We keep getting asked for a drive by the people who build belt conveyors and slow mixers, and I'd like us to make one: a foot-mounted gear motor, in one unit, for 400 V three-phase, 50 Hz. They need 55 to 70 rpm at the shaft and at least 280 N m, loaded through two shifts, in sheds that reach 40 °C. Chains and belts pull sideways on the shaft with up to 4.5 kN at the middle of its length. Mixers get reversed, so it must run equally well both ways.

It has to drop into frames they already have. That fixes the shaft centre at 230 mm above the bed and four M20 bolts on a 240 x 240 mm square. Their sprockets and couplings are bored 60 mm, with an 18 mm keyway to DIN 6885, and are up to 140 mm long. The space is 750 mm long, 360 wide and 400 high, and their hoists lift 125 kg. Expect dust, drips and now and then some sprayed water. No fingertip may reach anything that turns inside. Seals wear out, so a fitter should be able to change the one at the output shaft on site, without opening the gears or draining any oil.

Figure on 300 a year, in lots of a few dozen, and aim for a factory cost of about 1,400 euros. You know what we are: a small drive works with a foundry, a machine shop and a winding shop. We can't grind gear teeth, and the only alloy our die-casting machine runs is A380. Please don't plan around new machines for either.

The designer's answer:

**Getting down to 60 rpm inside 400 mm**

I start with the power. At 55 rpm, the slow end, 280 N m takes 1.61 kW, so a 1.5 kW motor is too small. The next standard rating is 2.2 kW. A four-pole motor on 50 Hz has its field at 1,500 rpm, and I expect about 1,415 rpm under load. The ratio must then lie between 20.2 and 25.7.

One gear pair won't fit. Even at the fast end, a 15-tooth pinion needs a wheel of 303 teeth. At module 1.5 that is 455 mm across, in a space 400 high. A worm would do the ratio in one step, but it turns the motor across the shaft. My motor with its front shield is 305 mm long, which leaves 55 mm of the 360 mm width for the worm casing, and the output shaft alone is 60 mm thick. So it is two helical stages, with the motor in line behind the output shaft.

I give both stages the same 100 mm centre distance, which brings the output back onto the motor's axis. The teeth are 20/109 at module 1.5 and 15/62 at module 2.5. The ratio is 5.45 x 4.13 = 22.5, which gives 63 rpm. The motor makes 2,200 W / 148 rad/s = 14.9 N m. Times 22.5, at about 94 % efficiency, that is 315 N m.

The countershaft hangs below the main axis. Above it, the first wheel would reach 230 + 100 + 86 = 416 mm. The terminal box goes on the side for the same reason: it stands 175 mm out from the axis, and on top it would end at 405 mm.

Length settles how the motor joins on. A separate flange motor with a coupling needs two shaft ends of about 60 mm between the units. Gearbox 361, cover 26, coupling 120 and motor 305 make 812 mm, against 750. So the gear cover is also the motor's front end shield, and the first pinion sits on the motor shaft. That also saves a casting and its bored faces, which the cost aim wants.

**Shafts and the sideways pull**

I size the output shaft for 5 kN at the middle of its free end. That is 107 mm outside the front bearing, and the bearings are 111.5 mm apart, so the front one takes 9.8 kN and the rear one 4.8 kN before tooth loads. The front bearing has to pass over the 60 mm end, so it is a 6213 with a 65 mm bore; the rear one is a 6210. With the tooth load added, the weakest section is at the wheel's keyway: about 495 N m on 14,200 mm³ is 35 MPa. The keyed press fit can treble that to 105 MPa in fatigue, and the torque adds 10 MPa of shear. C45 stands about 250 MPa in rotating bending, so it is ample.

The output shaft ends 3 mm short of the motor shaft, so its rear bearing can't sit in the cover. A separate cast bearing plate, doweled to the housing, carries that bearing and the countershaft's rear 6305. The first wheel overhangs behind the plate.

Tooth force is 958 N in the first stage and 4.15 kN in the second. The helices push along the shafts with 250 N and 1,170 N. Both countershaft gears have the same hand, so these thrusts oppose each other there and 920 N is left. Shoulders, rings and bearing seats take thrust in either direction, with 0.4 mm of end float on each gear shaft, because mixers reverse.

The slenderest place is the motor shaft under its pinion. The pinion's root is 28 mm across, and a 14 mm bore leaves 4.4 mm of steel over the keyway corner. An 18 mm bore would leave less than 2 mm. The shaft necks to 13.5 mm there and sees about 75 MPa in bending and 31 MPa in shear, so it is quenched and tempered 42CrMo4.

**Gears without a flank grinder**

Quenched gears distort and would need grinding, and sending four gears out for that works against 1,400 euros. I hob them from tempered 31CrMoV9 bar and nitride them, which leaves the flanks true enough to run. Each tooth is thinned by 0.08 to 0.15 mm for backlash. The first wheel is shrunk on with 0.03 mm of interference. At a friction of 0.12 that alone holds over 250 N m, against the 81 N m it passes, and the key is a reserve.

**A cage in A380**

A380 conducts less than half as well as pure aluminium. I make up for it with section: 28 bars of about 74 mm² and end rings of about 365 mm². Slip of 85 rpm still costs some 130 W in the rotor. The air gap is 0.35 mm, so the frame's stator seat and both registers are ground in one holding.

The frame is a barrel inside a jacket, with ribs between them. The fan blows forward through that space and out at the front. Slot papers are aramid, for class F.

**Castings, oil and bought parts**

At 300 a year, sand casting suits the housing, cover, bearing plate, frame and end shield. It asks for draft, fillets, cores that can be cleared and 3 mm of stock on machined faces. The hoist limit leaves room for grey iron, so I don't need aluminium there. The terminal box, lid and fan are sand cast in A356. Core sheets are stamped and stacked, the cowl is spun, and gaskets are cut from sheet. Bearings, seals, the inner keys, rings, screws, plugs, lifting eye, gland and terminal board are bought.

Oil stands 190 mm above the sole. The countershaft runs in it, and the output wheel and the lowest balls of the main bearing dip. The output seal's bore ends at 194 mm and opens outward, so the seal can be changed with the oil in.

**Putting it together**

The countershaft goes into the housing from behind, then the output shaft with its wheel. The bearing plate closes over both, and the first wheel is shrunk on. The motor is built up on the gear cover as a unit. It slides onto two dowels while the rotor is turned into mesh, and ten screws hold it. Terminal box, plugs, lifting eye, output seal and output key follow.

**What I can promise**

- Speed: met, 63 rpm at the expected 1,415. Unloaded it can't pass 1,500 / 22.5 = 67 rpm, and it stays above 55 down to a motor speed of 1,240 rpm.
- Torque: 315 N m by calculation, if the motor gives its full 2.2 kW with the A380 cage; that is to be tested.
- Sideways pull: met for the shaft's strength, 35 MPa at 5 kN, or 105 MPa with the notch, against about 250. The life of its bearings under that pull must be worked out to ISO 281, tooth loads included, before release, and is to be tested.
- Both directions: met; thrust has a stop each way, and the fan's blades are radial. Nothing holds the load when the power is off, so a sloping conveyor needs its own brake.
- Frame and hub fit: met. The centre is 230 mm up, and the 22 mm bolt holes are on a 240 mm square. The 60 mm shaft has an 18 mm key and is free for 145 mm. The rear foot bolts sit under the cover's lugs and must be tightened from the side.
- Space: met, 667 x 319 x 393 mm over lifting eye and box.
- Hoist: met, about 102 kg. Slings round the castings can slip and drop it, so an M10 lifting eye to DIN 580 stands on the housing, in a blind boss beside the cover joint. Pulled straight up, it may carry 230 kg. It is within 20 mm of the centre of mass and about 200 mm above it, so the drive hangs within 6° of level. An M12 eye would end at 401 mm, over the 400.
- 400 V supply: not shown yet. The terminals are linked in star, but the coils' turns and wire size have still to be worked out for 400 V at 50 Hz.
- Two shifts at 40 °C: to be tested. The A380 cage runs warmer than a pure aluminium one would. The life of the gear teeth isn't worked out; that sum, to ISO 6336, is due before release.
- Spray and dust: to be tested. Two 4 mm drain holes in the motor face down.
- Fingertips: met. Grille holes are 8 mm, with the shaft end 15 mm behind the outer face. The ring gap at the front is 17 mm wide, but the fan is 170 mm in. ISO 13857 asks for 5 mm and 120 mm.
- Seal change: met, from outside, with the unit stopped, cooled and standing level; the oil is then 4 mm below the seal's bore.
- Cost: not costed; parts and shop hours must first be added up against the 1,400 euros. The shared cover, the unground gears, the one centre distance and the home-cast cage serve it.

design.py (build123d, millimetres) builds the pieces and their assembly, and ends with product, the parts list, where each made piece names the folder of its shop programs. Its other words: bodies: what moves as one, the first standing still; joins: how the copies of a body hold; joints: a tree, each at 0 in the pose drawn; flexible: thin and springy; couples: gears, screws, belts and cables; order: each copy with the way it comes from, and how far; show: about six seconds of the product at work; stands: false if it is held, hung or bolted down; mounted: what a wall, door or bench holds; in_place: wound, tied or threaded where it sits; yearly: how many are made in a year; spec: the ratings, loads, sizes and flows of such a product; lead: screwed in along its way; harnesses: wires and cables with their ends, holds and runs, cut to length; fills: oil, gas, sand, potting or vacuum in a vessel, not drawn; tolerances: datums, sizes and fits that matter, by piece. Part 1 of 2:

FILE: design.py
"""Foot-mounted helical gear motor: 2.2 kW, four poles, two stages in line, 1415 to 63 rpm."""
from collections import namedtuple
from math import acos, atan, copysign, cos, degrees, pi, radians, sin, tan

from build123d import *


CUT = Mode.SUBTRACT
UP = (Align.CENTER, Align.CENTER, Align.MIN)
Gear = namedtuple("Gear", "module teeth shift helix width")
Bearing = namedtuple("Bearing", "bore outside width")
Clip = namedtuple("Clip", "groove thick slot")
Key = namedtuple("Key", "width height length shaft_depth hub_depth")


def polar(r, angle):
    return r * cos(radians(angle)), r * sin(radians(angle))


def mirrored(points):
    """The points of one side, then those of the other, in order round the outline."""
    return points + [(-u, *rest) for u, *rest in reversed(points)]


# Pieces on the shafts lie along their own z, which points to the fan; (u, v) is across and up from the main axis.
AXIS_Z, CENTRES = 230, 100
STOCK, DRAFT, CAST_R = 3, 1, 4  # on castings
FIT, SHRINK, PRESS, EDGE = 0.01, 0.03, 0.04, 0.5  # k5 seats, the first wheel's seat, press fits, edge breaks
SLIP, LEAD_IN = 0.02, 1  # play of outer rings, spigots and dowels; chamfer of the bearing bores
K5 = {25: (0.002, 0.011), 30: (0.002, 0.011), 50: (0.002, 0.013), 60: (0.002, 0.015), 65: (0.002, 0.015)}  # ISO 286 limits

# Gears
PRESSURE_ANGLE, SHIFT = 20, 0.3
THINNING = 0.08, 0.15  # of each tooth, for backlash: hobbed to the first limit, drawn at the second


def stage(module, small, large, hand, width):
    helix = hand * degrees(acos(module * (small + large) / 2 / CENTRES))
    return Gear(module, small, SHIFT, helix, width + 4), Gear(module, large, -SHIFT, -helix, width)


PINION_1, WHEEL_1 = stage(1.5, 20, 109, -1, 24)
PINION_2, WHEEL_2 = stage(2.5, 15, 62, 1, 45)
RATIO = WHEEL_1.teeth / PINION_1.teeth * WHEEL_2.teeth / PINION_2.teeth

# ISO 15 bearings, DIN 3760 seals, DIN 471 and 472 rings, DIN 7980 lock washers, DIN 6885 keys
B6213, B6210, B6305 = Bearing(65, 120, 23), Bearing(50, 90, 20), Bearing(25, 62, 17)
B6206, B6205 = Bearing(30, 62, 16), Bearing(25, 52, 15)
OUT_SEAL, IN_SEAL = Bearing(60, 72, 8), Bearing(28, 47, 7)
CLIPS = {14: Clip(13.4, 1, 1.1), 22: Clip(21, 1.2, 1.3), 24: Clip(22.9, 1.2, 1.3), 30: Clip(28.6, 1.5, 1.6), 50: Clip(47, 2, 2.15), 62: Clip(65, 2, 2.15)}
LOCK_M4, LOCK_M6, WASHER_M4, NUT_T = Bearing(4.1, 7, 1.2), Bearing(6.1, 9.9, 1.6), Bearing(4.3, 9, 0.8), 3.2
WHEEL_KEY, COUNTER_KEY = Key(16, 10, 40, 6, 4.3), Key(8, 7, 20, 4, 3.3)
PINION_KEY, FAN_KEY = Key(5, 5, 22, 3, 2.3), Key(6, 6, 18, 3.5, 2.8)

# Housing
FOOT, FOOT_T, FOOT_R, FOOT_BLEND = 286, 24, 20, 10
FOOT_PITCH, FOOT_HOLE = 240, 22  # M20 foundation bolts, ISO 273
FRONT_X, JOINT_X, FRONT_R, BODY_R, NOSE_R = -118, 80, 113, 117, 50
BOSS_X, BOSS_D, BOSS_BLEND, SEAL_X = -136, 130, 12, -135
VENT_X, VENT_Z, VENT_M, VENT_BOSS = -50, 346, 16, 30
LIFT_X, LIFT_Z, LIFT_M, LIFT_SHANK, LIFT_TAP, LIFT_BOSS, LIFT_DEPTH = 62, 348, 10, 17, 20, 30, 26  # near the centre of mass; the boss is blind
LIFT_RING, LIFT_COLLAR = Bearing(25, 45, 10), 8  # DIN 580
WALL, FLOOR, LAND = 9, 14, 12
INNER_X, MAIN_BOSS, COUNTER_BOSS = -90, 142, 82  # inner faces of the front bearings
SEAL_STOP, OIL_ROOM_D, OIL_ROOM_X = 67, 106, -125  # between the output seal and its bearing
FEED_D, FEED_X, FEED_L, FEED_TURN, FEED_SLANT = 5, -116.5, 48, -60, 15  # oil way from the sump to that room
PLUG_M, PLUG_PITCH, PLUG_DEPTH, PLUG_TAP, PLUG_SPOT, PLUG_BOSS = 12, 1.5, 15, 19, 20, 28
LEVEL_AT = (-55, 112, 190)  # the output wheel and the lowest balls of the main bearing dip
DRAIN_AT, DRAIN_DEPTH = (20, FOOT / 2 - 2, 11.5), 55
OUTLINE = [(BODY_R, -150), (58, -200)]  # lower corners of the cover joint
COVER_SCREWS = mirrored([polar(108, 67.5), polar(108, 22.5), (108, -60), (90, -161), (54, -189)])
COVER_DOWELS, COVER_JACKS = mirrored([(107, -32)]), mirrored([(107, -4)])
SCREW_M, SCREW_HOLE, SCREW_SPOT, TAP_DEPTH, DRILL_DEPTH = 8, 9, 15, 19, 22
EYE_R, EYE_L, DOWEL_D, DOWEL_L, DOWEL_IN = 10, 28, 8, 50, 18
DOWEL_HOLE = round(DOWEL_D + FIT + SLIP, 2)  # cover and plate slide onto dowels that stay in the housing
DOWEL_ZONE = 0.03  # position tolerance of their holes
GASKET_T, GASKET_GAP = 0.6, 0.5  # as cut and as clamped

# Bearing plate
PLATE_X, PLATE_T, PAD_R, PAD_L = 0, 25, 9, 30
PLATE = mirrored([(35, -146, 30), (102, -120, 10), (102, -78, 10), (76, -55, 15), (76, 76, 10)])
PLATE_SEAT = mirrored([(103.5, -128, 10), (103.5, -77, 10), (77, -54, 15), (77, 77, 10)])
PLATE_SCREWS, PLATE_DOWELS, PLATE_JACKS = mirrored([(66, 66), (92, -110)]), mirrored([(92, -88)]), mirrored([(85, -99)])
PLATE_BORES, ABUTMENT, END_FLOAT = [(0, B6210), (-CENTRES, B6305)], 5, 0.4

# Gear cover, which is also the motor's front end shield
COVER_X, COVER_T, COVER_R, LUG_D, LUG_H, LUG_SEAT = JOINT_X + GASKET_GAP, 26, 12, 22, 31, 24
BELL_D, BELL_BORE, TIE_CIRCLE, TIE_BOSS = 198, 174, 210, 22
TIES = [polar(TIE_CIRCLE / 2, 45 + 90 * k) for k in range(4)]
SPIGOT_D, SPIGOT_L = 184, 4
WEEP_D, WEEP_Z = 4, 8  # drain holes under both end windings
HUB_D, HUB_FROM, HUB_TO, SEAL_Z, BEARING_Z = 82, 4, 44, 6, 20
IN_SEAL_MOUTH = 48.5  # of the cone that leads the input seal into its bore, ISO 6194

# Motor frame: a barrel and a jacket, with ribs and cooling air between them
FRAME_X, FRAME_L, JACKET_D, JACKET_T, BARREL_D, RIB_T = 172, 128, 240, 5, 196, 5
RIBS, RIB_SETBACK, FRAME_BORE, BOX_PAD = 12, 20, 176, (96, 80)
COWL_X, COWL_L, COWL_R, COWL_T = 286, 100, 30, 1.5
COWL_SCREW_X, COWL_SCREWS, GRILLE_D = 293, (0, 180, 270), 8  # holes after ISO 13857
GRILLE = [polar(10.5 * ring, 60 * k / ring) for ring in range(1, 9) for k in range(6 * ring)]
PLATE_FROM, PLATE_L, PLATE_ARC, PLATE_SHEET = 177, 72, 34, 0.8  # nameplate
RIVET_D, RIVET_HOLE, RIVETS = 2, 2.5, [(90 + side * (PLATE_ARC / 2 - 2), z) for side in (-1, 1) for z in (4, PLATE_L - 4)]

# Stator and rotor
CORE_X, CORE_L, STATOR_D, STATOR_BORE, AIR_GAP = 212, 80, 180, 110, 0.35
ROTOR_D = STATOR_BORE - 2 * AIR_GAP
SLOTS, SLOT_FROM, SLOT_AT, SLOT_R, SLOT_MOUTH = 36, 56, 71.5, 3.75, 2.6
LINER_T, CUFF, WEDGE_AT, WEDGE_TO = 0.3, 3, 57.9, 61  # the wedge is a U that laps inside the liner
WEDGE_R = SLOT_R - LINER_T - (SLOT_AT - WEDGE_AT) * sin(pi / SLOTS)
HEAD_BORE, HEAD_D, HEAD_GAP, HEAD_L = 115, 158, 5, 28  # end windings
COIL_GROUPS, SEPARATOR, SEPARATOR_AT = 6, (24, 36), (50, 45)  # paper between the phases
SEAT_MOUTH = 182  # of the cone that leads the stator into the frame
BARS, BAR_FROM, BAR_TO, ROTOR_TOOTH, SKEW, ROTOR_BORE = 28, 34, 53.8, 6, 10, 38  # deep bars and heavy rings, sized for the die-casting alloy
RING_BORE, RING_D, RING_T, RING_WALL = 54, 108.5, 17, 6.5
RING_GROOVE = ((RING_D - RING_BORE) / 2 - 3 * RING_WALL) / 2  # two keep the walls even, and take the balancing weights

# End shield and fan
SHIELD_X, SHIELD_D, SHIELD_H, SHIELD_WALL, EAR_D, EAR_T = FRAME_X + FRAME_L, 192, 37, 7, 18, 20
SHIELD_HUB, SHIELD_BEARING_Z, WAVE_H, WAVE_DS, SHAFT_HOLE, EAR_TURN = 68, 14, 3, (42, 51), 26, 193
FAN_X, FAN_D, FAN_H, FAN_T, FAN_BLADES, FAN_HUB, FAN_HUB_L, FAN_BORE = 342, 176, 28, 4, 8, 40, 24, 22

# Terminal box, with its z pointing away from the motor
BOX_X, BOX_SEAT, BOX_D, BOX_H, BOX_GAP, RUBBER_T = 229, 101, 104, 63, 1, 1
NECK_Z, NECK_D, NECK_W, NECK_L, GLAND_M, GLAND_PITCH = 23, 28, 36, 66, 20, 1.5  # EN 62444 entry
LID_H, LID_R, LID_SCREWS, LID_SPOT, LID_SEAT = 10, 5, mirrored([(42, 0)]), 9, 7
BOX_WALL, BOX_FLOOR, BOX_LUG, BOX_LUG_L, BOX_SPOT, SPOT_DEPTH, LID_RECESS = 5, 7.5, 12, 18, 12, 1.5, 70
BOX_SCREWS, EARTH_AT, LEAD_AT, LEAD_D = [(0, -32), (0, 32)], (-22, -30), -31, 20
LEAD_RING, RING_RECESS, RING_DEPTH, EARTH_SEAT, EARTH_SPOT = Bearing(17, 29.8, 2), 30, 1.6, 9, 16
BOARD_AT, BOARD, STUD_PITCH, STUD_L, LINK_T, LINK_W, LUG_T = 8, (32, 50, 12), 18, 14, 1, 9, 0.8  # board after DIN 46294, with assumed pitches
BOARD_SCREWS = [(BOARD_AT, side * STUD_PITCH / 2) for side in (-1, 1)]
STUDS = {name: (BOARD_AT + (k // 3 - 0.5) * STUD_PITCH, (k % 3 - 1) * STUD_PITCH) for k, name in enumerate(("U1", "V1", "W1", "W2", "U2", "V2"))}

# Shafts: steps are (diameter, where it ends), grooves (diameter, start, width), keyways (key, seat diameter, middle)
OUT_X, OUT_D, OUT_KEY, OUT_KEYWAY, KEY_SCREW_Z, OUT_TURN = -281, OUT_SEAL.bore, Key(18, 11, 96, 7, 4.4), 136, 56, 166
KEY_SPOT, KEY_SEAT, CENTRE_D = 10, 3.5, 6
WHEEL_2_X, WHEEL_2_BORE, WHEEL_1_X, WHEEL_1_BORE = -80, 55, 35, 24
PULLER_M, PULLER_HOLES = 10, [(0, -32), (0, 32)]  # in the first wheel
OUT_CLIP_X, COUNTER_CLIP_X = PLATE_X + B6210.width, WHEEL_1_X + WHEEL_1.width
OUT_SPACER = Bearing(B6210.bore + 0.2, 62, PLATE_X - WHEEL_2_X - WHEEL_2.width)
COUNTER_SPACER = Bearing(B6305.bore + 0.2, 34, WHEEL_1_X - PLATE_X - B6305.width)
COUNTER_X = INNER_X - B6305.width
PINION_2_X = WHEEL_2_X + (WHEEL_2.width - PINION_2.width) / 2
PINION_1_X = WHEEL_1_X + (WHEEL_1.width - PINION_1.width) / 2
MOTOR_X, PINION_BORE = PINION_1_X - 3, 14
FRONT_BEARING_X, REAR_BEARING_X = COVER_X + BEARING_Z, SHIELD_X + SHIELD_BEARING_Z
Shaft = namedtuple("Shaft", "steps grooves keyways")


def pitch_r(gear):
    return gear.module * gear.teeth / 2 / cos(radians(gear.helix))


def tip_d(gear):
    return 2 * (pitch_r(gear) + gear.module * (1 + gear.shift))


def shaft_from(x, steps, clips, *keyways):
    """A shaft that starts at x. Each ground seat ends in a relief at its shoulder."""
    steps = [(d, end - x) for d, end in steps]
    grooves = [(CLIPS[d].groove, start - x, CLIPS[d].slot) for d, start in clips]
    for (a, z), (b, _) in zip(steps, steps[1:]):
        if is_seat(min(a, b)):
            grooves.append((round(min(a, b)) - 0.5, z - 2 * (a < b), 2))
    return Shaft(steps, grooves, [(key, d, middle - x) for key, d, middle in keyways])


def is_seat(d):
    return round(d % 1, 2) in (FIT, 1 - FIT, SHRINK, PRESS) or d == IN_SEAL.bore


OUTPUT_SHAFT = shaft_from(
    OUT_X, [(OUT_D + FIT, INNER_X - B6213.width - 1), (B6213.bore + FIT, INNER_X), (74, WHEEL_2_X),
            (WHEEL_2_BORE + PRESS, WHEEL_2_X + WHEEL_2.width - 0.5), (B6210.bore + FIT, OUT_CLIP_X + 7)],
    [(B6210.bore, OUT_CLIP_X)], (WHEEL_KEY, WHEEL_2_BORE, WHEEL_2_X + WHEEL_2.width / 2))
COUNTERSHAFT = shaft_from(
    COUNTER_X, [(B6305.bore + FIT, INNER_X), (32, PINION_2_X), (tip_d(PINION_2), PINION_2_X + PINION_2.width), (32, PLATE_X),
                (B6305.bore + FIT, WHEEL_1_X - 2), (WHEEL_1_BORE + SHRINK, COUNTER_CLIP_X + 5)],
    [(WHEEL_1_BORE, COUNTER_CLIP_X)], (COUNTER_KEY, WHEEL_1_BORE, WHEEL_1_X + WHEEL_1.width / 2))
MOTOR_SHAFT = shaft_from(
    MOTOR_X, [(PINION_BORE + FIT, PINION_1_X + PINION_1.width), (IN_SEAL.bore, FRONT_BEARING_X - 5), (B6206.bore + FIT, FRONT_BEARING_X + B6206.width),
              (36, CORE_X - 40), (42, CORE_X), (ROTOR_BORE + PRESS, CORE_X + CORE_L + 2),
              (32, REAR_BEARING_X), (B6205.bore + FIT, FAN_X), (FAN_BORE - FIT, FAN_X + FAN_HUB_L + 5)],  # the keyed fan slides on, between shoulder and ring
    [(PINION_BORE, PINION_1_X - CLIPS[14].slot), (B6206.bore, FRONT_BEARING_X - CLIPS[30].slot), (FAN_BORE, FAN_X + FAN_HUB_L)],
    (FAN_KEY, FAN_BORE, FAN_X + FAN_HUB_L / 2), (PINION_KEY, PINION_BORE, PINION_1_X + PINION_1.width / 2 - 1))


# ---------------------------------------------------------------- features
def disc(d, z0, z1, at=((0, 0),), mode=Mode.ADD):
    with Locations(*[(u, v, z0) for u, v in at]):
        Cylinder(d / 2, z1 - z0, align=UP, mode=mode)


def bore(d, z0, z1, at=((0, 0),)):
    disc(d, z0, z1, at, CUT)


def boss(d, z0, z1, at=((0, 0),), mode=Mode.ADD, draft=2 * DRAFT):
    """A cast cone, d across at z0, that narrows toward z1."""
    radii = [d / 2, d / 2 - abs(z1 - z0) * tan(radians(draft))]
    with Locations(*[(u, v, min(z0, z1)) for u, v in at]):
        Cone(*radii[::1 if z1 > z0 else -1], abs(z1 - z0), align=UP, mode=mode)


def rounded(corners):
    """A polygon of (u, v, radius)."""
    with BuildSketch(mode=Mode.PRIVATE) as sketch:
        with BuildLine():
            Polyline([c[:2] for c in corners], close=True)
        make_face()
        for u, v, *radius in corners:
            if radius:
                fillet(vertices().sort_by_distance((u, v, 0))[0], *radius)
    return sketch.sketch


def turned(profile):
    """The solid of revolution of (r, z, radius)."""
    with BuildPart(mode=Mode.PRIVATE) as body:
        with BuildSketch(Plane.XZ):
            add(rounded(profile))
        revolve(axis=Axis.Z)
    return body.part


def drafted(sketch, z0, z1, angle=DRAFT, edge=0):
    """A cast prism that narrows upward."""
    with BuildPart(mode=Mode.PRIVATE) as body:
        with BuildSketch(Plane.XY.offset(z0)):
            add(sketch)
        extrude(amount=z1 - z0, dir=(0, 0, 1))
        draft(faces().sort_by(Axis.Z)[1:-1], Plane.XY.offset(z0), angle)
        if edge:
            fillet(faces().sort_by(Axis.Z)[-1].edges(), edge)
    return body.part


def radial(angle, r, z):
    """A place on a cylinder, with z pointing outward."""
    return Location(Plane((*polar(r, angle), z), x_dir=(0, 0, 1), z_dir=(*polar(1, angle), 0)))


def shaft_profile(steps, stock=0):
    """(r, z) along a shaft, with its outer edges broken and stock on its ground seats."""
    points, start = [], 0
    for before, (d, end), after in zip([(0, 0), *steps], steps, [*steps[1:], (0, 0)]):
        r, edge = d / 2 + stock * is_seat(d), EDGE + stock * is_seat(d)
        lead, tail = [edge * (d - other > 3 * EDGE) for other, _ in (before, after)]
        points += dict.fromkeys([(r - lead, start), (r, start + lead), (r, end - tail), (r - tail, end)])
        start = end
    return points


def turned_shaft(shaft):
    length = shaft.steps[-1][1]
    with BuildPart(mode=Mode.PRIVATE) as body:
        add(turned([(0, 0), *shaft_profile(shaft.steps), (0, length)]))
        for d, z, width in shaft.grooves:
            add(turned([(d / 2, z), (d / 2 + 2, z), (d / 2 + 2, z + width), (d / 2, z + width)]), mode=CUT)
        with Locations(Pos(), Pos(0, 0, length) * Rot(180, 0, 0)):  # DIN 332 centres, without their pilot holes
            Cone(CENTRE_D / 2, 0, CENTRE_D / 2 / tan(radians(30)), align=UP, mode=CUT)
        for key, d, z in shaft.keyways:
            with BuildSketch(radial(0, d / 2 - key.shaft_depth, z)):
                SlotOverall(key.length, key.width)
            extrude(amount=key.height, mode=CUT)
    return body.part


def toothed(gear):
    """Helical involute teeth from z = 0; halfway along, a tooth points to +x."""
    r, normal = pitch_r(gear), radians(PRESSURE_ANGLE)
    base = r * cos(atan(tan(normal) / cos(radians(gear.helix))))
    tip = tip_d(gear) / 2
    root = tip - 2.25 * gear.module
    start = max(base, root + 0.3 * gear.module)
    twist = degrees(gear.width * tan(radians(gear.helix)) / r)

    def involute(radius):
        return tan(acos(base / radius)) - acos(base / radius)

    half = (pi / 2 + 2 * gear.shift * tan(normal) - max(THINNING) / gear.module) / gear.teeth + involute(r)
    flank = [(q, degrees(half - involute(q))) for q in (start + (tip - start) * k / 4 for k in range(5))]
    flank[:0] = [(root + up * gear.module, flank[0][1] + degrees(out * gear.module / root)) for up, out in ((0, 0.28), (0.12, 0.08))]
    with BuildLine(mode=Mode.PRIVATE) as tooth:
        rise, fall = [Spline([polar(q, side * a) for q, a in flank]) for side in (-1, 1)]
        ThreePointArc(rise @ 1, (tip, 0), fall @ 1)
        Line(fall @ 0, polar(root, 360 / gear.teeth - flank[0][1]))
    section = Face(Wire([e.rotate(Axis.Z, 360 * k / gear.teeth - twist / 2) for k in range(gear.teeth) for e in tooth.edges()]))
    return Solid.extrude_linear_with_rotation(section, (0, 0, 0), (0, 0, gear.width), twist)


def keyed_bore(d, length, key):
    add(turned([(0, 0), (d / 2 + EDGE, 0), (d / 2, EDGE), (d / 2, length - EDGE), (d / 2 + EDGE, length), (0, length)]), mode=CUT)
    Box(d / 2 + key.hub_depth, key.width, length, align=(Align.MIN, Align.CENTER, Align.MIN), mode=CUT)


def bearing_seat(bearing, mouth, floor, v=0):
    """An H7 bore, with a lead-in at its mouth."""
    r = (bearing.outside + SLIP) / 2
    add(Pos(0, v) * turned([(0, mouth), (r + LEAD_IN, mouth), (r, mouth + copysign(LEAD_IN, floor - mouth)), (r, floor), (0, floor)]), mode=CUT)


def joint_outline():
    with BuildSketch(mode=Mode.PRIVATE) as sketch:
        with BuildLine():
            Polyline(mirrored([(BODY_R, 0), *OUTLINE]))
            CenterArc((0, 0), BODY_R, 0, 180)
        make_face()
        fillet(vertices().filter_by(lambda v: v.Y < -1), LAND + CAST_R)
    return sketch.sketch


def joint_opening():
    with BuildSketch(mode=Mode.PRIVATE) as sketch:
        add(joint_outline())
        offset(amount=-LAND)
        with Locations(*COVER_SCREWS, *COVER_DOWELS, *COVER_JACKS):
            Circle(EYE_R, mode=CUT)
        fillet(edges().filter_by(GeomType.CIRCLE).filter_by(lambda e: abs(e.radius - EYE_R) < 0.1).vertices(), CAST_R)
    return sketch.sketch


def on_axis(x, turn=0, drop=0):
    return Location(Plane.YZ.offset(x)) * Pos(0, AXIS_Z - drop) * Rot(0, 0, turn)


# ---------------------------------------------------------------- gearbox
OIL_FEED = on_axis(FEED_X) * radial(FEED_TURN, OIL_ROOM_D / 2, 0) * Rot(0, FEED_SLANT, 0) * Pos(0, 0, -2)


def arch(plan, bottom):
    """Half a plan of (x, y, radius), turned over the main axis and carried down both sides."""
    with BuildPart(mode=Mode.PRIVATE) as body:
        with BuildSketch(Plane.XY.offset(AXIS_Z)):
            add(rounded(plan))
        revolve(axis=Axis((0, 0, AXIS_Z), (1, 0, 0)), revolution_arc=180)
        with BuildSketch(Plane.XY.offset(AXIS_Z)):
            add(rounded(plan[1:-1] + [(x, -y, r) for x, y, r in plan[-2:0:-1]]))
        extrude(amount=AXIS_Z - bottom, dir=(0, 0, -1))
    return body.part


def housing_outside():
    """As cast: the near half has its draft from y = 0, and is mirrored."""
    slope, half, rear = tan(radians(DRAFT)), FOOT / 2, JOINT_X + STOCK
    crown = rear + BODY_R * slope
    with BuildPart() as foot:
        with BuildSketch(Plane.XY.offset(-FOOT_T)):
            add(rounded(mirrored([(half, -half, FOOT_R), (half + FOOT * slope, half, FOOT_R)])))
        extrude(amount=3 * FOOT_T, dir=(0, 0, 1))
        with BuildSketch(Plane.YZ):
            add(rounded([(-half, FOOT_T), (-half, -STOCK), (half, -STOCK - FOOT * slope), (half, FOOT_T + FOOT * slope)]))
        extrude(amount=FOOT, both=True, mode=Mode.INTERSECT)
        fillet(faces().sort_by(Axis.Z)[-1].edges(), 3)
    with BuildPart() as body:
        add(arch([(FRONT_X, 0), (FRONT_X, 2, half), (FRONT_X + FRONT_R * slope, FRONT_R, NOSE_R),
                  (rear, BODY_R, STOCK - 0.5), (crown, 2, half), (crown, 0)], FLOOR))
        with Locations(on_axis(0)):
            disc(BOSS_D, BOSS_X - STOCK, INNER_X)
        fillet(body.edges(Select.NEW), BOSS_BLEND)
        add(foot.part)
        fillet(body.edges(Select.NEW), FOOT_BLEND)
        split(bisect_by=Plane.XZ)
        mirror(about=Plane.XZ)
        disc(VENT_BOSS, VENT_Z - WALL, VENT_Z + STOCK, [(VENT_X, 0)])
        disc(LIFT_BOSS, LIFT_Z - WALL, LIFT_Z + STOCK, [(LIFT_X, 0)])
    return body.part


def housing_inside():
    """The room that the core forms."""
    front, rear = FRONT_X + WALL, JOINT_X - WALL
    with BuildPart() as room:
        add(arch([(front, 0), (front + 2, FRONT_R - WALL, NOSE_R - WALL), (rear, BODY_R - WALL, 2 * CAST_R), (rear, 0)], FLOOR))
        fillet(faces().sort_by(Axis.Z)[0].edges(), CAST_R)
        with BuildSketch(on_axis(INNER_X)):
            Circle(MAIN_BOSS / 2)
            with Locations((0, -CENTRES)):
                Circle(COUNTER_BOSS / 2)
            fillet(vertices().filter_by(lambda v: -CENTRES + 1 < v.Y < -1), 2 * CAST_R)
        extrude(amount=FRONT_X - INNER_X, mode=CUT)
        with BuildSketch(on_axis(PLATE_X + STOCK)):  # pads for the bearing plate
            for u, v in PLATE_SCREWS:
                if v > 0:
                    SlotCenterPoint((1.2 * u, 1.2 * v), (u, v), 2 * PAD_R)
            with Locations(*[(u * 1.1, (v + PLATE_SCREWS[1][1]) / 2) for u, v in PLATE_DOWELS]):
                RectangleRounded(42, 42, PAD_R)
        extrude(amount=-PAD_L - STOCK, mode=CUT)
        with Locations(Pos(LEVEL_AT) * Rot(-90, 0, 0)):  # boss of the level plug
            bore(PLUG_BOSS, -PLUG_DEPTH, 0)
        with BuildSketch(on_axis(JOINT_X)):  # joint flange
            add(joint_outline())
        extrude(amount=-EYE_L, mode=CUT)
        with BuildSketch(on_axis(JOINT_X - EYE_L)):
            add(joint_opening())
        extrude(amount=EYE_L + 3 * STOCK)
        with Locations(on_axis(0)):
            with Locations((0, -CENTRES, JOINT_X - EYE_L)):  # room for the first wheel
                Box(80, 220, EYE_L - WALL, align=UP)
            disc(SEAL_STOP - 2 * STOCK, BOSS_X - 2 * STOCK, INNER_X)
            disc(OIL_ROOM_D, OIL_ROOM_X, INNER_X)
            disc(B6213.outside - 2 * STOCK, INNER_X - B6213.width + STOCK, INNER_X)
            disc(B6305.outside - 2 * ABUTMENT, COUNTER_X - 2, INNER_X, [(0, -CENTRES)])
        bore(LIFT_BOSS, LIFT_Z - LIFT_DEPTH, LIFT_Z, [(LIFT_X, 0)])  # boss of the lifting eye
    return room.part


def make_housing():
    outside, inside = housing_outside(), housing_inside()
    with BuildPart() as housing:
        add(outside)
        add(inside, mode=CUT)
        split(bisect_by=Plane.XY)
        with Locations((JOINT_X, 0, AXIS_Z + OUTLINE[1][1] - 1)):
            Box(FOOT, FOOT, 2 * FOOT, align=(Align.MIN, Align.CENTER, Align.MIN), mode=CUT)
        with GridLocations(FOOT_PITCH, FOOT_PITCH, 2, 2):
            bore(FOOT_HOLE, 0, FOOT_T + 1)
        with Locations(on_axis(0)):
            bore(BOSS_D + 2, BOSS_X - STOCK, BOSS_X)
            bore(SEAL_STOP, BOSS_X, INNER_X)
            bore(OUT_SEAL.outside, BOSS_X, SEAL_X + OUT_SEAL.width)
            boss(OUT_SEAL.outside + 2 * LEAD_IN, BOSS_X, BOSS_X + LEAD_IN, mode=CUT, draft=45)
            bearing_seat(B6213, INNER_X, INNER_X - B6213.width)
            bearing_seat(B6305, INNER_X, COUNTER_X, -CENTRES)
            bore(SCREW_M, PLATE_X - TAP_DEPTH, PLATE_X, PLATE_SCREWS + PLATE_DOWELS)
            bore(SCREW_M, JOINT_X - TAP_DEPTH, JOINT_X, COVER_SCREWS + COVER_DOWELS)
        with BuildSketch(on_axis(PLATE_X)):
            add(rounded(PLATE_SEAT))
        extrude(amount=2 * STOCK, mode=CUT)
        with Locations(OIL_FEED):
            bore(FEED_D, 0, FEED_L)
        bore(VENT_BOSS + 2, VENT_Z, VENT_Z + STOCK, [(VENT_X, 0)])
        bore(VENT_M, VENT_Z - 2 * WALL, VENT_Z, [(VENT_X, 0)])
        bore(LIFT_BOSS + 2, LIFT_Z, LIFT_Z + STOCK, [(LIFT_X, 0)])
        bore(LIFT_M, LIFT_Z - LIFT_TAP, LIFT_Z, [(LIFT_X, 0)])
        for at, depth in ((LEVEL_AT, PLUG_TAP), (DRAIN_AT, DRAIN_DEPTH)):
            with Locations(Pos(at) * Rot(-90, 0, 0)):
                bore(PLUG_M - PLUG_PITCH, -depth, 0)
                bore(PLUG_M, -PLUG_TAP, 0)
                bore(PLUG_SPOT, 0, STOCK)
    return housing.part


def plate_casting():
    with BuildPart() as casting:
        add(drafted(rounded(PLATE), -STOCK, PLATE_T + STOCK))
        for v, bearing in PLATE_BORES:
            boss(bearing.outside - 2 * (ABUTMENT + STOCK), PLATE_T + STOCK, -STOCK, [(0, v)], CUT)
    return casting.part


def make_bearing_plate():
    casting = plate_casting()
    with BuildPart() as plate:
        add(casting)
        split(bisect_by=Plane.XY)
        split(bisect_by=Plane.XY.offset(PLATE_T), keep=Keep.BOTTOM)
        for v, bearing in PLATE_BORES:
            bearing_seat(bearing, 0, bearing.width + END_FLOAT, v)
            bore(bearing.outside - 2 * ABUTMENT, 0, PLATE_T, [(0, v)])
        bore(SCREW_HOLE, 0, PLATE_T, PLATE_SCREWS)
        bore(DOWEL_HOLE, 0, PLATE_T, PLATE_DOWELS)
        bore(SCREW_M, 0, PLATE_T, PLATE_JACKS)
    return plate.part


def cover_casting():
    top, dish = FRAME_X - COVER_X + SPIGOT_L + STOCK, COVER_T - WALL
    with BuildPart() as casting:
        add(drafted(joint_outline(), -STOCK, COVER_T))
        fillet(faces().sort_by(Axis.Z)[-1].edges(), COVER_R)
        for u, v in COVER_SCREWS:
            with BuildSketch(mode=Mode.PRIVATE) as lug:
                SlotCenterPoint((0.96 * u, 0.96 * v), (u, v), LUG_D)
            add(drafted(lug.sketch, -STOCK, LUG_H, edge=2))
        with BuildSketch(mode=Mode.PRIVATE) as bell:
            Circle(BELL_D / 2)
            with Locations(*TIES):
                Circle(TIE_BOSS / 2)
            fillet(vertices().filter_by(lambda v: Vector(v).length < BELL_D / 2 + 1 and abs(v.Y) > 1), CAST_R)
        add(drafted(bell.sketch, dish - 2, top))
        add(drafted(joint_opening(), -STOCK, dish, 2 * DRAFT, 3), mode=CUT)
        boss(HUB_D, dish, HUB_FROM)
        fillet(edges().filter_by(lambda e: abs(e.length - pi * HUB_D) < 0.1), CAST_R)
        add(turned([(0, HUB_TO), (HUB_D / 2, HUB_TO, 2), (HUB_D / 2 + 1, COVER_T, CAST_R), (BELL_BORE / 2 - 2, COVER_T, 2 * CAST_R),
                    (BELL_BORE / 2, top + 1), (0, top + 1)]), mode=CUT)
        boss(B6206.outside - 2 * STOCK, HUB_TO, BEARING_Z + STOCK, mode=CUT)
        boss(IN_SEAL.outside - 2 * STOCK, BEARING_Z + STOCK, HUB_FROM, mode=CUT)
    return casting.part


def make_gear_cover():
    casting, face, clip = cover_casting(), FRAME_X - COVER_X, CLIPS[B6206.outside]
    with BuildPart() as cover:
        add(casting)
        split(bisect_by=Plane.XY)
        split(bisect_by=Plane.XY.offset(face + SPIGOT_L), keep=Keep.BOTTOM)
        with BuildSketch(Plane.XY.offset(face)):
            Circle(JACKET_D / 2)
            Circle((SPIGOT_D - SLIP) / 2, mode=CUT)
        extrude(amount=SPIGOT_L, mode=CUT)
        bore(IN_SEAL.outside, 0, HUB_TO)
        with Locations((0, 0, HUB_FROM)):
            Cone(IN_SEAL_MOUTH / 2, IN_SEAL.outside / 2, SEAL_Z - HUB_FROM, align=UP, mode=CUT)
        bearing_seat(B6206, HUB_TO, BEARING_Z)
        bore(clip.groove, BEARING_Z + B6206.width, BEARING_Z + B6206.width + clip.slot)
        bore(SCREW_HOLE, 0, LUG_H, COVER_SCREWS)
        bore(SCREW_SPOT, LUG_SEAT, LUG_H, COVER_SCREWS)
        bore(DOWEL_HOLE, 0, COVER_T, COVER_DOWELS)
        bore(SCREW_M, 0, COVER_T, COVER_JACKS)
        bore(SCREW_M, face - TAP_DEPTH, face, TIES)
        with Locations(radial(270, BELL_D / 2, face - WEEP_Z)):
            bore(WEEP_D, -2 * WALL, 0)
    return cover.part


def make_cover_gasket():
    with BuildPart() as gasket:
        with BuildSketch():
            add(joint_outline())
            add(joint_opening(), mode=CUT)
            with Locations(*COVER_SCREWS, *COVER_DOWELS, *COVER_JACKS):
                Circle(SCREW_HOLE / 2, mode=CUT)
        extrude(amount=GASKET_T)
    return gasket.part


def make_output_shaft():
    with BuildPart() as shaft:
        add(turned_shaft(OUTPUT_SHAFT))
        floor = OUT_D / 2 - OUT_KEY.shaft_depth
        with BuildSketch(radial(0, floor, 0)):  # keyed shaft 60, DIN 6885
            RectangleRounded(2 * OUT_KEYWAY, OUT_KEY.width, 4.5)
        extrude(amount=OUT_KEY.height, mode=CUT)
        with Locations(radial(0, floor, KEY_SCREW_Z)):
            bore(5, -10, 0)
    return shaft.part


def make_output_key():
    with BuildPart() as key:
        Box(OUT_KEY.length, OUT_KEY.width, OUT_KEY.height, align=(Align.MIN, Align.CENTER, Align.MIN))
        with Locations((KEY_SCREW_Z, 0, OUT_KEY.height)):
            CounterBoreHole(5.5 / 2, KEY_SPOT / 2, OUT_KEY.height - KEY_SEAT)
    return key.part


def make_countershaft():
    r, z = tip_d(PINION_2) / 2, PINION_2_X - COUNTER_X
    with BuildPart() as shaft:
        add(turned_shaft(COUNTERSHAFT))
        bore(4 * r, z, z + PINION_2.width)
        add(Pos(0, 0, z) * toothed(PINION_2))
        for end, inward in ((z, EDGE), (z + PINION_2.width, -EDGE)):
            add(turned([(r - 2 * EDGE, end - inward), (r + EDGE, end - inward), (r + EDGE, end + 2 * inward)]), mode=CUT)
    return shaft.part


def wheel(gear, d, key):
    with BuildPart() as body:
        add(toothed(gear))
        keyed_bore(d, gear.width, key)
    return body.part


def make_motor_pinion():
    return wheel(PINION_1, PINION_BORE, PINION_KEY)


def make_first_wheel():
    with BuildPart() as body:
        add(wheel(WHEEL_1, WHEEL_1_BORE, COUNTER_KEY))
        bore(PULLER_M, 0, WHEEL_1.width, PULLER_HOLES)
    return body.part


def make_output_wheel():
    return wheel(WHEEL_2, WHEEL_2_BORE, WHEEL_KEY)


def sleeve(inside, outside, length, edge=0.3):
    with BuildPart() as body:
        disc(outside, 0, length)
        bore(inside, 0, length)
        if edge:
            chamfer(edges().filter_by(GeomType.CIRCLE), edge)
    return body.part


def make_output_spacer():
    return sleeve(*OUT_SPACER, EDGE)


def make_counter_spacer():
    return sleeve(*COUNTER_SPACER, EDGE)


# ---------------------------------------------------------------- motor
COWL_SEAT, STATOR_SEAT = JACKET_D - 2 * COWL_T - 0.8, STATOR_D - 2 * PRESS
BOX_ON_FRAME = radial(180, BOX_SEAT, BOX_X - FRAME_X)
SEPARATORS = [radial(360 * k / COIL_GROUPS, SEPARATOR_AT[0], CORE_L / 2) * Pos(end * (CORE_L / 2 + HEAD_GAP + HEAD_L - SEPARATOR[0] / 2 + 1), SEPARATOR_AT[1])
              for end in (-1, 1) for k in range(COIL_GROUPS)]


def frame_casting():
    with BuildPart() as casting:
        for count, start, end in ((4, -STOCK, RIB_SETBACK), (RIBS, RIB_SETBACK, FRAME_L + STOCK)):
            with BuildSketch(Plane.XY.offset(start)):
                Circle(JACKET_D / 2)
                Circle(FRAME_BORE / 2 - STOCK, mode=CUT)
                add(air_channels(count), mode=CUT)
            extrude(amount=end - start)
        with BuildSketch(BOX_ON_FRAME * Pos(0, 0, 2)):
            SlotOverall(*BOX_PAD)
        extrude(amount=-BOX_SEAT / 4)
        bore(FRAME_BORE - 2 * STOCK, -STOCK, FRAME_L + STOCK)
    return casting.part


def air_channels(ribs):
    with BuildSketch(mode=Mode.PRIVATE) as sketch:
        Circle(JACKET_D / 2 - JACKET_T)
        Circle(BARREL_D / 2, mode=CUT)
        with PolarLocations(BARREL_D / 2, ribs):
            Rectangle(JACKET_D - BARREL_D, RIB_T, mode=CUT)
        fillet(vertices(), 3)
    return sketch.sketch


def make_motor_frame():
    casting = frame_casting()
    with BuildPart() as frame:
        add(casting)
        split(bisect_by=Plane.XY)
        split(bisect_by=Plane.XY.offset(FRAME_L), keep=Keep.BOTTOM)
        bore(FRAME_BORE, 0, FRAME_L)
        bore(STATOR_SEAT, CORE_X - FRAME_X, FRAME_L)
        with Locations((0, 0, CORE_X + CORE_L - FRAME_X)):
            Cone(STATOR_SEAT / 2, SEAT_MOUTH / 2, SHIELD_X - SPIGOT_L - 1 - CORE_X - CORE_L, align=UP, mode=CUT)
        bore(SPIGOT_D, 0, SPIGOT_L + 1)
        bore(SPIGOT_D, FRAME_L - SPIGOT_L - 1, FRAME_L)
        add(Pos(0, 0, COWL_X - FRAME_X) * sleeve(COWL_SEAT, JACKET_D + 2, FRAME_L, 0), mode=CUT)
        with Locations(BOX_ON_FRAME):
            bore(BOX_D + 2 * BOX_GAP, 0, BOX_H)
            bore(6, -12, 0, BOX_SCREWS)
            bore(4, -12, 0, [EARTH_AT])
            bore(LEAD_D, -20, 0, [(LEAD_AT, 0)])
        with Locations(*[radial(a, JACKET_D / 2, COWL_SCREW_X - FRAME_X) for a in COWL_SCREWS]):
            bore(4, -11, 0)
        with Locations(*[radial(a, JACKET_D / 2, PLATE_FROM - FRAME_X + z) for a, z in RIVETS]):
            bore(RIVET_D, -JACKET_T - 1, 1)
    return frame.part


def slot_section(r, start, centre=SLOT_AT):
    """The room between parallel stator teeth, from start to a round end of radius r."""
    lean = 180 / SLOTS
    u, v = polar(r, 90 + lean)
    half = v - (centre + u - start) * tan(radians(lean))
    with BuildSketch(mode=Mode.PRIVATE) as sketch:
        with BuildLine():
            Polyline((centre + u, v), (start, half), (start, -half), (centre + u, -v))
            ThreePointArc((centre + u, -v), (centre + copysign(r, centre - start), 0), (centre + u, v))
        make_face()
    return sketch.sketch


def make_stator_core():
    with BuildPart() as core:
        with BuildSketch():
            Circle(STATOR_D / 2)
            Circle(STATOR_BORE / 2, mode=CUT)
            slot = slot_section(SLOT_R, SLOT_FROM)
            with PolarLocations(0, SLOTS):
                add(slot, mode=CUT)
            with PolarLocations(STATOR_BORE / 2, SLOTS):
                Rectangle(4, SLOT_MOUTH, mode=CUT)
        extrude(amount=CORE_L)
    return core.part


def make_slot_liner():
    with BuildPart() as liner:
        with BuildSketch():
            add(slot_section(SLOT_R, SLOT_FROM))
            add(slot_section(SLOT_R - LINER_T, SLOT_FROM), mode=CUT)
        extrude(amount=CORE_L + 2 * CUFF)
    return liner.part


def make_slot_wedge():
    with BuildPart() as wedge:
        with BuildSketch():
            add(slot_section(WEDGE_R, WEDGE_TO, WEDGE_AT))
            add(slot_section(WEDGE_R - LINER_T, WEDGE_TO, WEDGE_AT), mode=CUT)
        extrude(amount=CORE_L + 2 * CUFF)
    return wedge.part


def make_phase_separator():
    with BuildPart() as separator:
        Box(*SEPARATOR, LINER_T, align=UP)
    return separator.part


def make_winding():
    with BuildPart() as winding:
        for z in (-HEAD_GAP - HEAD_L / 2, CORE_L + HEAD_GAP + HEAD_L / 2):
            with BuildSketch(Plane.XZ.rotated((0, 0, 180 / SLOTS))), Locations(((HEAD_D + HEAD_BORE) / 4, z)):
                RectangleRounded((HEAD_D - HEAD_BORE) / 2, HEAD_L, 9)
            revolve(axis=Axis.Z)
        bar = slot_section(SLOT_R - LINER_T, WEDGE_TO) + slot_section(WEDGE_R - LINER_T, WEDGE_TO, WEDGE_AT)
        with BuildSketch(Plane.XY.offset(-HEAD_GAP - HEAD_L / 2)), PolarLocations(0, SLOTS):
            add(bar)
        extrude(amount=CORE_L + 2 * HEAD_GAP + HEAD_L)
        add([place * make_phase_separator() for place in SEPARATORS], mode=CUT)
    return winding.part


def rotor_bars():
    """Pear-shaped, between parallel teeth."""
    side = [(r, r * tan(pi / BARS) - ROTOR_TOOTH / 2) for r in (BAR_FROM, BAR_TO)]
    bar = rounded([(r, way * half, 0.75 * half) for way in (-1, 1) for r, half in side[::-way]])
    with BuildSketch(mode=Mode.PRIVATE) as section, PolarLocations(0, BARS):
        add(bar)
    return [Solid.extrude_linear_with_rotation(face, (0, 0, 0), (0, 0, CORE_L), SKEW) for face in section.faces()]


def make_rotor_core(stock=0):
    with BuildPart() as core:
        add(sleeve(ROTOR_BORE - 2 * stock, ROTOR_D + 2 * stock, CORE_L, 0))
        add(rotor_bars(), mode=CUT)
    return core.part


def cage_rings():
    lean = RING_T * tan(radians(1.5))
    profile = [(RING_BORE / 2, 0), (RING_BORE / 2 + lean, RING_T, 1)]
    for r in (RING_BORE / 2 + RING_WALL, RING_D / 2 - RING_WALL - RING_GROOVE):
        profile += [(r - lean, RING_T, 1), (r, RING_WALL, 1.5), (r + RING_GROOVE, RING_WALL, 1.5), (r + RING_GROOVE + lean, RING_T, 1)]
    ring = turned(profile + [(RING_D / 2 - lean, RING_T, 1), (RING_D / 2, 0)])
    return [Rot(180, 0, 0) * ring, Pos(0, 0, CORE_L) * ring]


def make_rotor_cage():
    with BuildPart() as cage:
        add(cage_rings())
        add(rotor_bars())
    return cage.part


def shield_casting():
    low, floor, seat = -SPIGOT_L - STOCK, SHIELD_H - SHIELD_WALL, SHIELD_BEARING_Z + B6205.width + WAVE_H
    with BuildPart() as casting:
        add(turned([(0, low), (SHIELD_D / 2, low), (SHIELD_D / 2 - 1.5, SHIELD_H, 14), (0, SHIELD_H)]))
        with BuildSketch(mode=Mode.PRIVATE) as flange:
            Circle(BARREL_D / 2)
            with PolarLocations(TIE_CIRCLE / 2 - EAR_D / 2, len(TIES), 45):
                SlotCenterToCenter(EAR_D, EAR_D)
            fillet(vertices().filter_by(lambda v: Vector(v).length < BARREL_D / 2 + 1 and abs(v.Y) > 1), CAST_R)
        add(drafted(flange.sketch, low, EAR_T + 2))
        add(turned([(0, low), (BELL_BORE / 2, low), (BELL_BORE / 2 - 1.5, floor, 2 * CAST_R), (SHIELD_HUB / 2 + 1, floor, CAST_R),
                    (SHIELD_HUB / 2, SHIELD_BEARING_Z - 2, 2), (0, SHIELD_BEARING_Z - 2)]), mode=CUT)
        boss(B6205.outside - 2 * STOCK, SHIELD_BEARING_Z - 2, seat - STOCK, mode=CUT)
    return casting.part


def make_end_shield():
    casting = shield_casting()
    with BuildPart() as shield:
        add(casting)
        split(bisect_by=Plane.XY.offset(-SPIGOT_L))
        add(Pos(0, 0, -SPIGOT_L) * sleeve(SPIGOT_D - SLIP, JACKET_D, SPIGOT_L, 0), mode=CUT)
        bore(B6205.outside + SLIP, 0, SHIELD_BEARING_Z + B6205.width + WAVE_H)  # H7, the bearing floats
        bore(SHAFT_HOLE, 0, SHIELD_H)
        bore(SCREW_HOLE, 0, SHIELD_H, TIES)
        add(Pos(0, 0, EAR_T) * sleeve(EAR_TURN, JACKET_D, SHIELD_H, 0), mode=CUT)
        with Locations(radial(270, BARREL_D / 2, WEEP_Z)):
            bore(WEEP_D, -2 * WALL, 0)
    return shield.part


def make_motor_shaft():
    return turned_shaft(MOTOR_SHAFT)


def fan_casting():
    with BuildPart() as casting:
        boss(FAN_D, -STOCK, FAN_T)
        boss(FAN_HUB, 0, FAN_HUB_L + STOCK)
        with BuildSketch(mode=Mode.PRIVATE) as blade:
            SlotCenterPoint((FAN_D / 3, 0), (FAN_D / 2 - 2 * FAN_T, 0), FAN_T + 1)
        blade = drafted(blade.sketch, 0, FAN_H)
        with PolarLocations(0, FAN_BLADES):
            add(blade)
        fillet(edges().filter_by_position(Axis.Z, FAN_T - 0.1, FAN_T + 0.1).filter_by(lambda e: e.length < FAN_D), 3)
    return casting.part


def make_fan():
    casting = fan_casting()
    with BuildPart() as fan:
        add(casting)
        split(bisect_by=Plane.XY)
        bore(FAN_HUB, FAN_HUB_L, FAN_H)
        keyed_bore(FAN_BORE, FAN_HUB_L, FAN_KEY)
    return fan.part


def make_cowl():
    """It opens toward +z, with the outside of its grille on z = 0."""
    with BuildPart() as cowl:
        add(turned([(0, 0), (JACKET_D / 2, 0, COWL_R), (JACKET_D / 2, COWL_L), (0, COWL_L)]))
        offset(amount=-COWL_T, openings=faces().sort_by(Axis.Z)[-1])
        bore(GRILLE_D, 0, COWL_T, [(0, 0), *GRILLE])
        with Locations(*[radial(-a, JACKET_D / 2, COWL_X + COWL_L - COWL_SCREW_X) for a in COWL_SCREWS]):
            bore(4.5, -2 * COWL_T, 1)
    return cowl.part


def make_nameplate():
    with BuildPart() as plate:
        with BuildSketch(Plane.XZ.rotated((0, 0, 90 - PLATE_ARC / 2))), Locations((JACKET_D / 2, 0)):
            Rectangle(PLATE_SHEET, PLATE_L, align=Align.MIN)
        revolve(axis=Axis.Z, revolution_arc=PLATE_ARC)
        with Locations(*[radial(a, JACKET_D / 2, z) for a, z in RIVETS]):
            bore(RIVET_HOLE, -1, 2)
    return plate.part


# ---------------------------------------------------------------- terminal box
NECK = radial(270, NECK_L, NECK_Z)


def box_mouth():
    with BuildSketch(mode=Mode.PRIVATE) as sketch:
        Circle(BOX_D / 2 - BOX_WALL)
        for u, v in LID_SCREWS:
            SlotCenterPoint((1.2 * u, v), (u, v), BOX_LUG, mode=CUT)
        fillet(vertices().filter_by(lambda v: abs(v.X) > LID_SCREWS[0][0] + 1), 3)
    return sketch.sketch


def box_outside():
    with BuildPart() as body:
        disc(BOX_D, -STOCK, BOX_H + STOCK)
        with BuildSketch(NECK * Pos((NECK_W - NECK_D) / 2, 0, STOCK)):
            SlotOverall(NECK_W, NECK_D)
        extrude(amount=-NECK_L / 2)
        fillet(body.edges(Select.NEW), 1.5)
    return body.part


def box_inside():
    with BuildPart() as room:
        disc(BOX_D - 2 * BOX_WALL, BOX_FLOOR, BOX_H - BOX_LUG_L)
        fillet(edges().sort_by(Axis.Z)[0], 3)
        with BuildSketch(Plane.XY.offset(BOX_H - BOX_LUG_L)):
            add(box_mouth())
        extrude(amount=BOX_LUG_L + 2 * STOCK)
        with BuildSketch():  # pad of the earth terminal
            SlotCenterPoint(Vector(EARTH_AT) * 1.3, EARTH_AT, BOX_LUG)
        extrude(amount=EARTH_SEAT + 2, mode=CUT)
    return room.part


def make_terminal_box():
    outside, inside = box_outside(), box_inside()
    with BuildPart() as box:
        add(outside)
        add(inside, mode=CUT)
        split(bisect_by=Plane.XY)
        split(bisect_by=Plane.XY.offset(BOX_H), keep=Keep.BOTTOM)
        with Locations(NECK):
            bore(2 * NECK_W, 0, STOCK)
            bore(GLAND_M, -NECK_L / 3, 0)
        bore(LEAD_D, 0, BOX_FLOOR, [(LEAD_AT, 0)])
        bore(6.6, 0, BOX_FLOOR, BOX_SCREWS)
        bore(RING_RECESS, 0, RING_DEPTH, [(LEAD_AT, 0)])
        bore(4, 0, BOX_FLOOR, BOARD_SCREWS)
        bore(BOX_SPOT, BOX_FLOOR - SPOT_DEPTH, BOX_FLOOR, BOX_SCREWS)
        bore(4.5, 0, EARTH_SEAT, [EARTH_AT])  # the earth screw goes through, into the frame
        bore(EARTH_SPOT, EARTH_SEAT, EARTH_SEAT + STOCK, [EARTH_AT])
        bore(4, BOX_H - 13, BOX_H, LID_SCREWS)
    return box.part


def lid_casting():
    with BuildPart() as casting:
        boss(BOX_D, -STOCK, LID_H)
        fillet(edges().sort_by(Axis.Z)[-1], LID_R)
    return casting.part


def make_box_lid():
    casting = lid_casting()
    with BuildPart() as lid:
        add(casting)
        split(bisect_by=Plane.XY)
        bore(LID_RECESS, 0, LID_H - BOX_WALL)
        bore(4.5, 0, LID_H, LID_SCREWS)
        bore(LID_SPOT, LID_SEAT, LID_H, LID_SCREWS)
    return lid.part


def make_lid_gasket():
    with BuildPart() as gasket:
        with BuildSketch():
            Circle(BOX_D / 2 - 0.5)
            add(box_mouth(), mode=CUT)
        extrude(amount=RUBBER_T)
        bore(4.5, 0, RUBBER_T, LID_SCREWS)
    return gasket.part


def make_box_gasket():
    """It seals the lead hole and keeps the leads off its edge; round it, the box seats on the bare frame."""
    return sleeve(*LEAD_RING, 0)


def make_star_link():
    with BuildPart() as link:
        with BuildSketch():
            SlotCenterToCenter(2 * STUD_PITCH, LINK_W, rotation=90)
            with GridLocations(0, STUD_PITCH, 1, 3):
                Circle(4.5 / 2, mode=CUT)
        extrude(amount=LINK_T)
    return link.part


# ---------------------------------------------------------------- bought parts
def hexagon(flats, z0, z1, mode=Mode.ADD):
    with BuildSketch(Plane.XY.offset(z0), mode=Mode.PRIVATE) as sketch:
        RegularPolygon(flats / 2, 6, major_radius=False)
    extrude(sketch.sketch, amount=z1 - z0, mode=mode)


def make_bearing(size):
    """The inner ring with its raceway, and the outer ring with the balls as one bead"""
    section = size.outside - size.bore
    race, pitch, ball = size.bore + 0.32 * section, (size.bore + size.outside) / 4, 0.15 * section
    with BuildPart() as inner:
        add(sleeve(size.bore, race, size.width))
        with Locations((0, 0, size.width / 2)):
            Torus(pitch, ball + 0.2, mode=CUT)
    with BuildPart() as outer:
        add(sleeve(race + 0.6, size.outside, size.width, 0.8))
        with Locations((0, 0, size.width / 2)):
            Torus(pitch, ball)
    return inner.part, outer.part


def make_cap_screw(d, length):
    head, socket = {4: (7, 3), 5: (8.5, 4), 6: (10, 5), 8: (13, 6)}[d]
    with BuildPart() as screw:
        disc(d, -length, 0)
        disc(head, 0, d)
        chamfer(edges().sort_by(Axis.Z)[-1], d / 10)
        hexagon(socket, 0.45 * d, d, CUT)
    return screw.part


def make_pan_screw(d, length):
    with BuildPart() as screw:
        disc(d, -length, 0)
        disc(2 * d, 0, 0.75 * d)
        fillet(edges().sort_by(Axis.Z)[-1], 0.4 * d)
        with Locations((0, 0, 0.75 * d)), PolarLocations(0, 2, 0, 180):
            Box(d, 0.2 * d, 0.8 * d, mode=CUT)
    return screw.part


def make_nut():
    with BuildPart() as nut:
        hexagon(7, 0, NUT_T)
        bore(4, 0, NUT_T)
    return nut.part


def make_lock_washer(size):
    """Pressed flat."""
    with BuildPart() as washer:
        add(sleeve(*size, 0))
        Box(size.outside, 0.3, size.outside, align=(Align.MIN, Align.CENTER, Align.CENTER), mode=CUT)
    return washer.part


def make_pin(d, length):
    with BuildPart() as pin:
        disc(d, 0, length)
        chamfer(edges().filter_by(GeomType.CIRCLE), d / 10)
    return pin.part


def make_drive_rivet():
    with BuildPart() as rivet:
        add(turned([(0, -5), ((RIVET_D + PRESS) / 2, -5), ((RIVET_D + PRESS) / 2, 0), (1.8, 0), (1.8, 1.3, 1.1), (0, 1.3)]))
    return rivet.part


def make_key(key):
    with BuildPart() as body:
        with BuildSketch():
            SlotOverall(key.length, key.width)
        extrude(amount=key.height)
    return body.part


def make_circlip(d):
    clip = CLIPS[d]
    other = clip.groove + (0.1 * d + 4) * (1 if clip.groove < d else -1)
    with BuildPart() as ring:
        add(sleeve(*sorted((clip.groove, other)), clip.thick, 0))
        with Locations((-d / 2, 0)):
            Box(d / 2, d / 8, d, mode=CUT)
    return ring.part


def make_wave_washer():
    """Four waves, 4 high when free: 160 N on the floating bearing."""
    thick, pressed = 0.6, 0.2  # it is squeezed by 1, and drawn 0.2 into each neighbour
    middle = (WAVE_H - thick) / 2
    with BuildPart() as washer:
        with BuildLine(mode=Mode.PRIVATE) as rims:
            for d in WAVE_DS:
                Spline([(*polar(d / 2, a), middle + (middle + pressed) * sin(radians(4 * a))) for a in range(0, 356, 5)])
        extrude(Face.make_surface_from_curves(*rims.edges()), amount=thick, dir=(0, 0, 1))
    return washer.part


def make_lip_seal(size):
    r, rim, w = size.bore / 2, size.outside / 2 + 0.1, size.width
    with BuildPart() as seal:
        add(turned([(r, 0), (rim, 0), (rim, w), (rim - 2, w), (rim - 2, 2), (r + 3, 2), (r + 3, w - 1), (r + 0.5, w - 1), (r - 0.3, w - 2), (r + 1, 2)]))
    return seal.part


def make_vent_plug():
    with BuildPart() as plug:
        disc(VENT_M, -10, 0)
        disc(23, 0, 3)
        hexagon(17, 3, 9)
        bore(3, -10, 6)
        with Locations(radial(90, 0, 5)):
            bore(2, 0, VENT_M)
    return plug.part


def make_lifting_eye():
    with BuildPart() as eye:
        disc(LIFT_M, -LIFT_SHANK, 0)
        disc(LIFT_RING.bore, 0, LIFT_COLLAR)
        with Locations(Pos(0, 0, LIFT_RING.outside / 2) * Rot(90, 0, 0)):
            Torus((LIFT_RING.bore + LIFT_RING.outside) / 4, LIFT_RING.width / 2)
    return eye.part


def make_oil_plug():
    with BuildPart() as plug:
        disc(PLUG_M, -12, 0)
        disc(17, 0, 3)
        hexagon(6, -4, 3, CUT)
    return plug.part


def make_gland():
    with BuildPart() as gland:
        disc(GLAND_M, -10, 28)
        hexagon(24, 0, 24)
        disc(27, 27, 33)
        chamfer(edges().sort_by(Axis.Z)[-1], 1.5)
        bore(12, -10, 33)
    return gland.part


def make_terminal_board():
    with BuildPart() as board:
        with BuildSketch(), Locations((BOARD_AT, 0)):
            RectangleRounded(*BOARD[:2], 4)
        extrude(amount=BOARD[2])
        disc(4, BOARD[2], BOARD[2] + STUD_L, STUDS.values())
        bore(4.5, 0, BOARD[2], BOARD_SCREWS)
        bore(8, BOARD[2] / 2, BOARD[2], BOARD_SCREWS)
    return board.part

# ---------------------------------------------------------------- assembly
def meshed(turn, gear, mate, toward):
    """How far the mate, which lies in the direction toward, is turned when it meshes with the gear."""
    return toward + 180 + (180 - (turn - toward) * gear.teeth) / mate.teeth


def key_seat(shaft, which=0):
    key, d, z = shaft.keyways[which]
    return radial(0, d / 2 - key.shaft_depth, z)


def output_at(x):
    return on_axis(x, OUT_TURN)


def counter_at(x):
    return on_axis(x, COUNTER_TURN, CENTRES)


def rotor_at(x):
    return on_axis(x, ROTOR_TURN)


def in_box(u, v, z):
    return on_axis(FRAME_X) * BOX_ON_FRAME * Pos(u, v, z)


COUNTER_TURN = meshed(OUT_TURN, WHEEL_2, PINION_2, 270)
ROTOR_TURN = meshed(COUNTER_TURN, WHEEL_1, PINION_1, 90)
SQUEEZED = 0.85 * RUBBER_T
BOARD_TOP, SPOT_Z, LID_Z = BOX_FLOOR + BOARD[2], BOX_FLOOR - SPOT_DEPTH, BOX_H + SQUEEZED
EARTH_Z = EARTH_SEAT + 2 * WASHER_M4.width
LUG_Z = {name: BOARD_TOP + NUT_T + LINK_T * name.endswith("2") for name in STUDS}
OUT_KEY_SEAT = output_at(OUT_X) * radial(0, OUT_D / 2 - OUT_KEY.shaft_depth, 0)
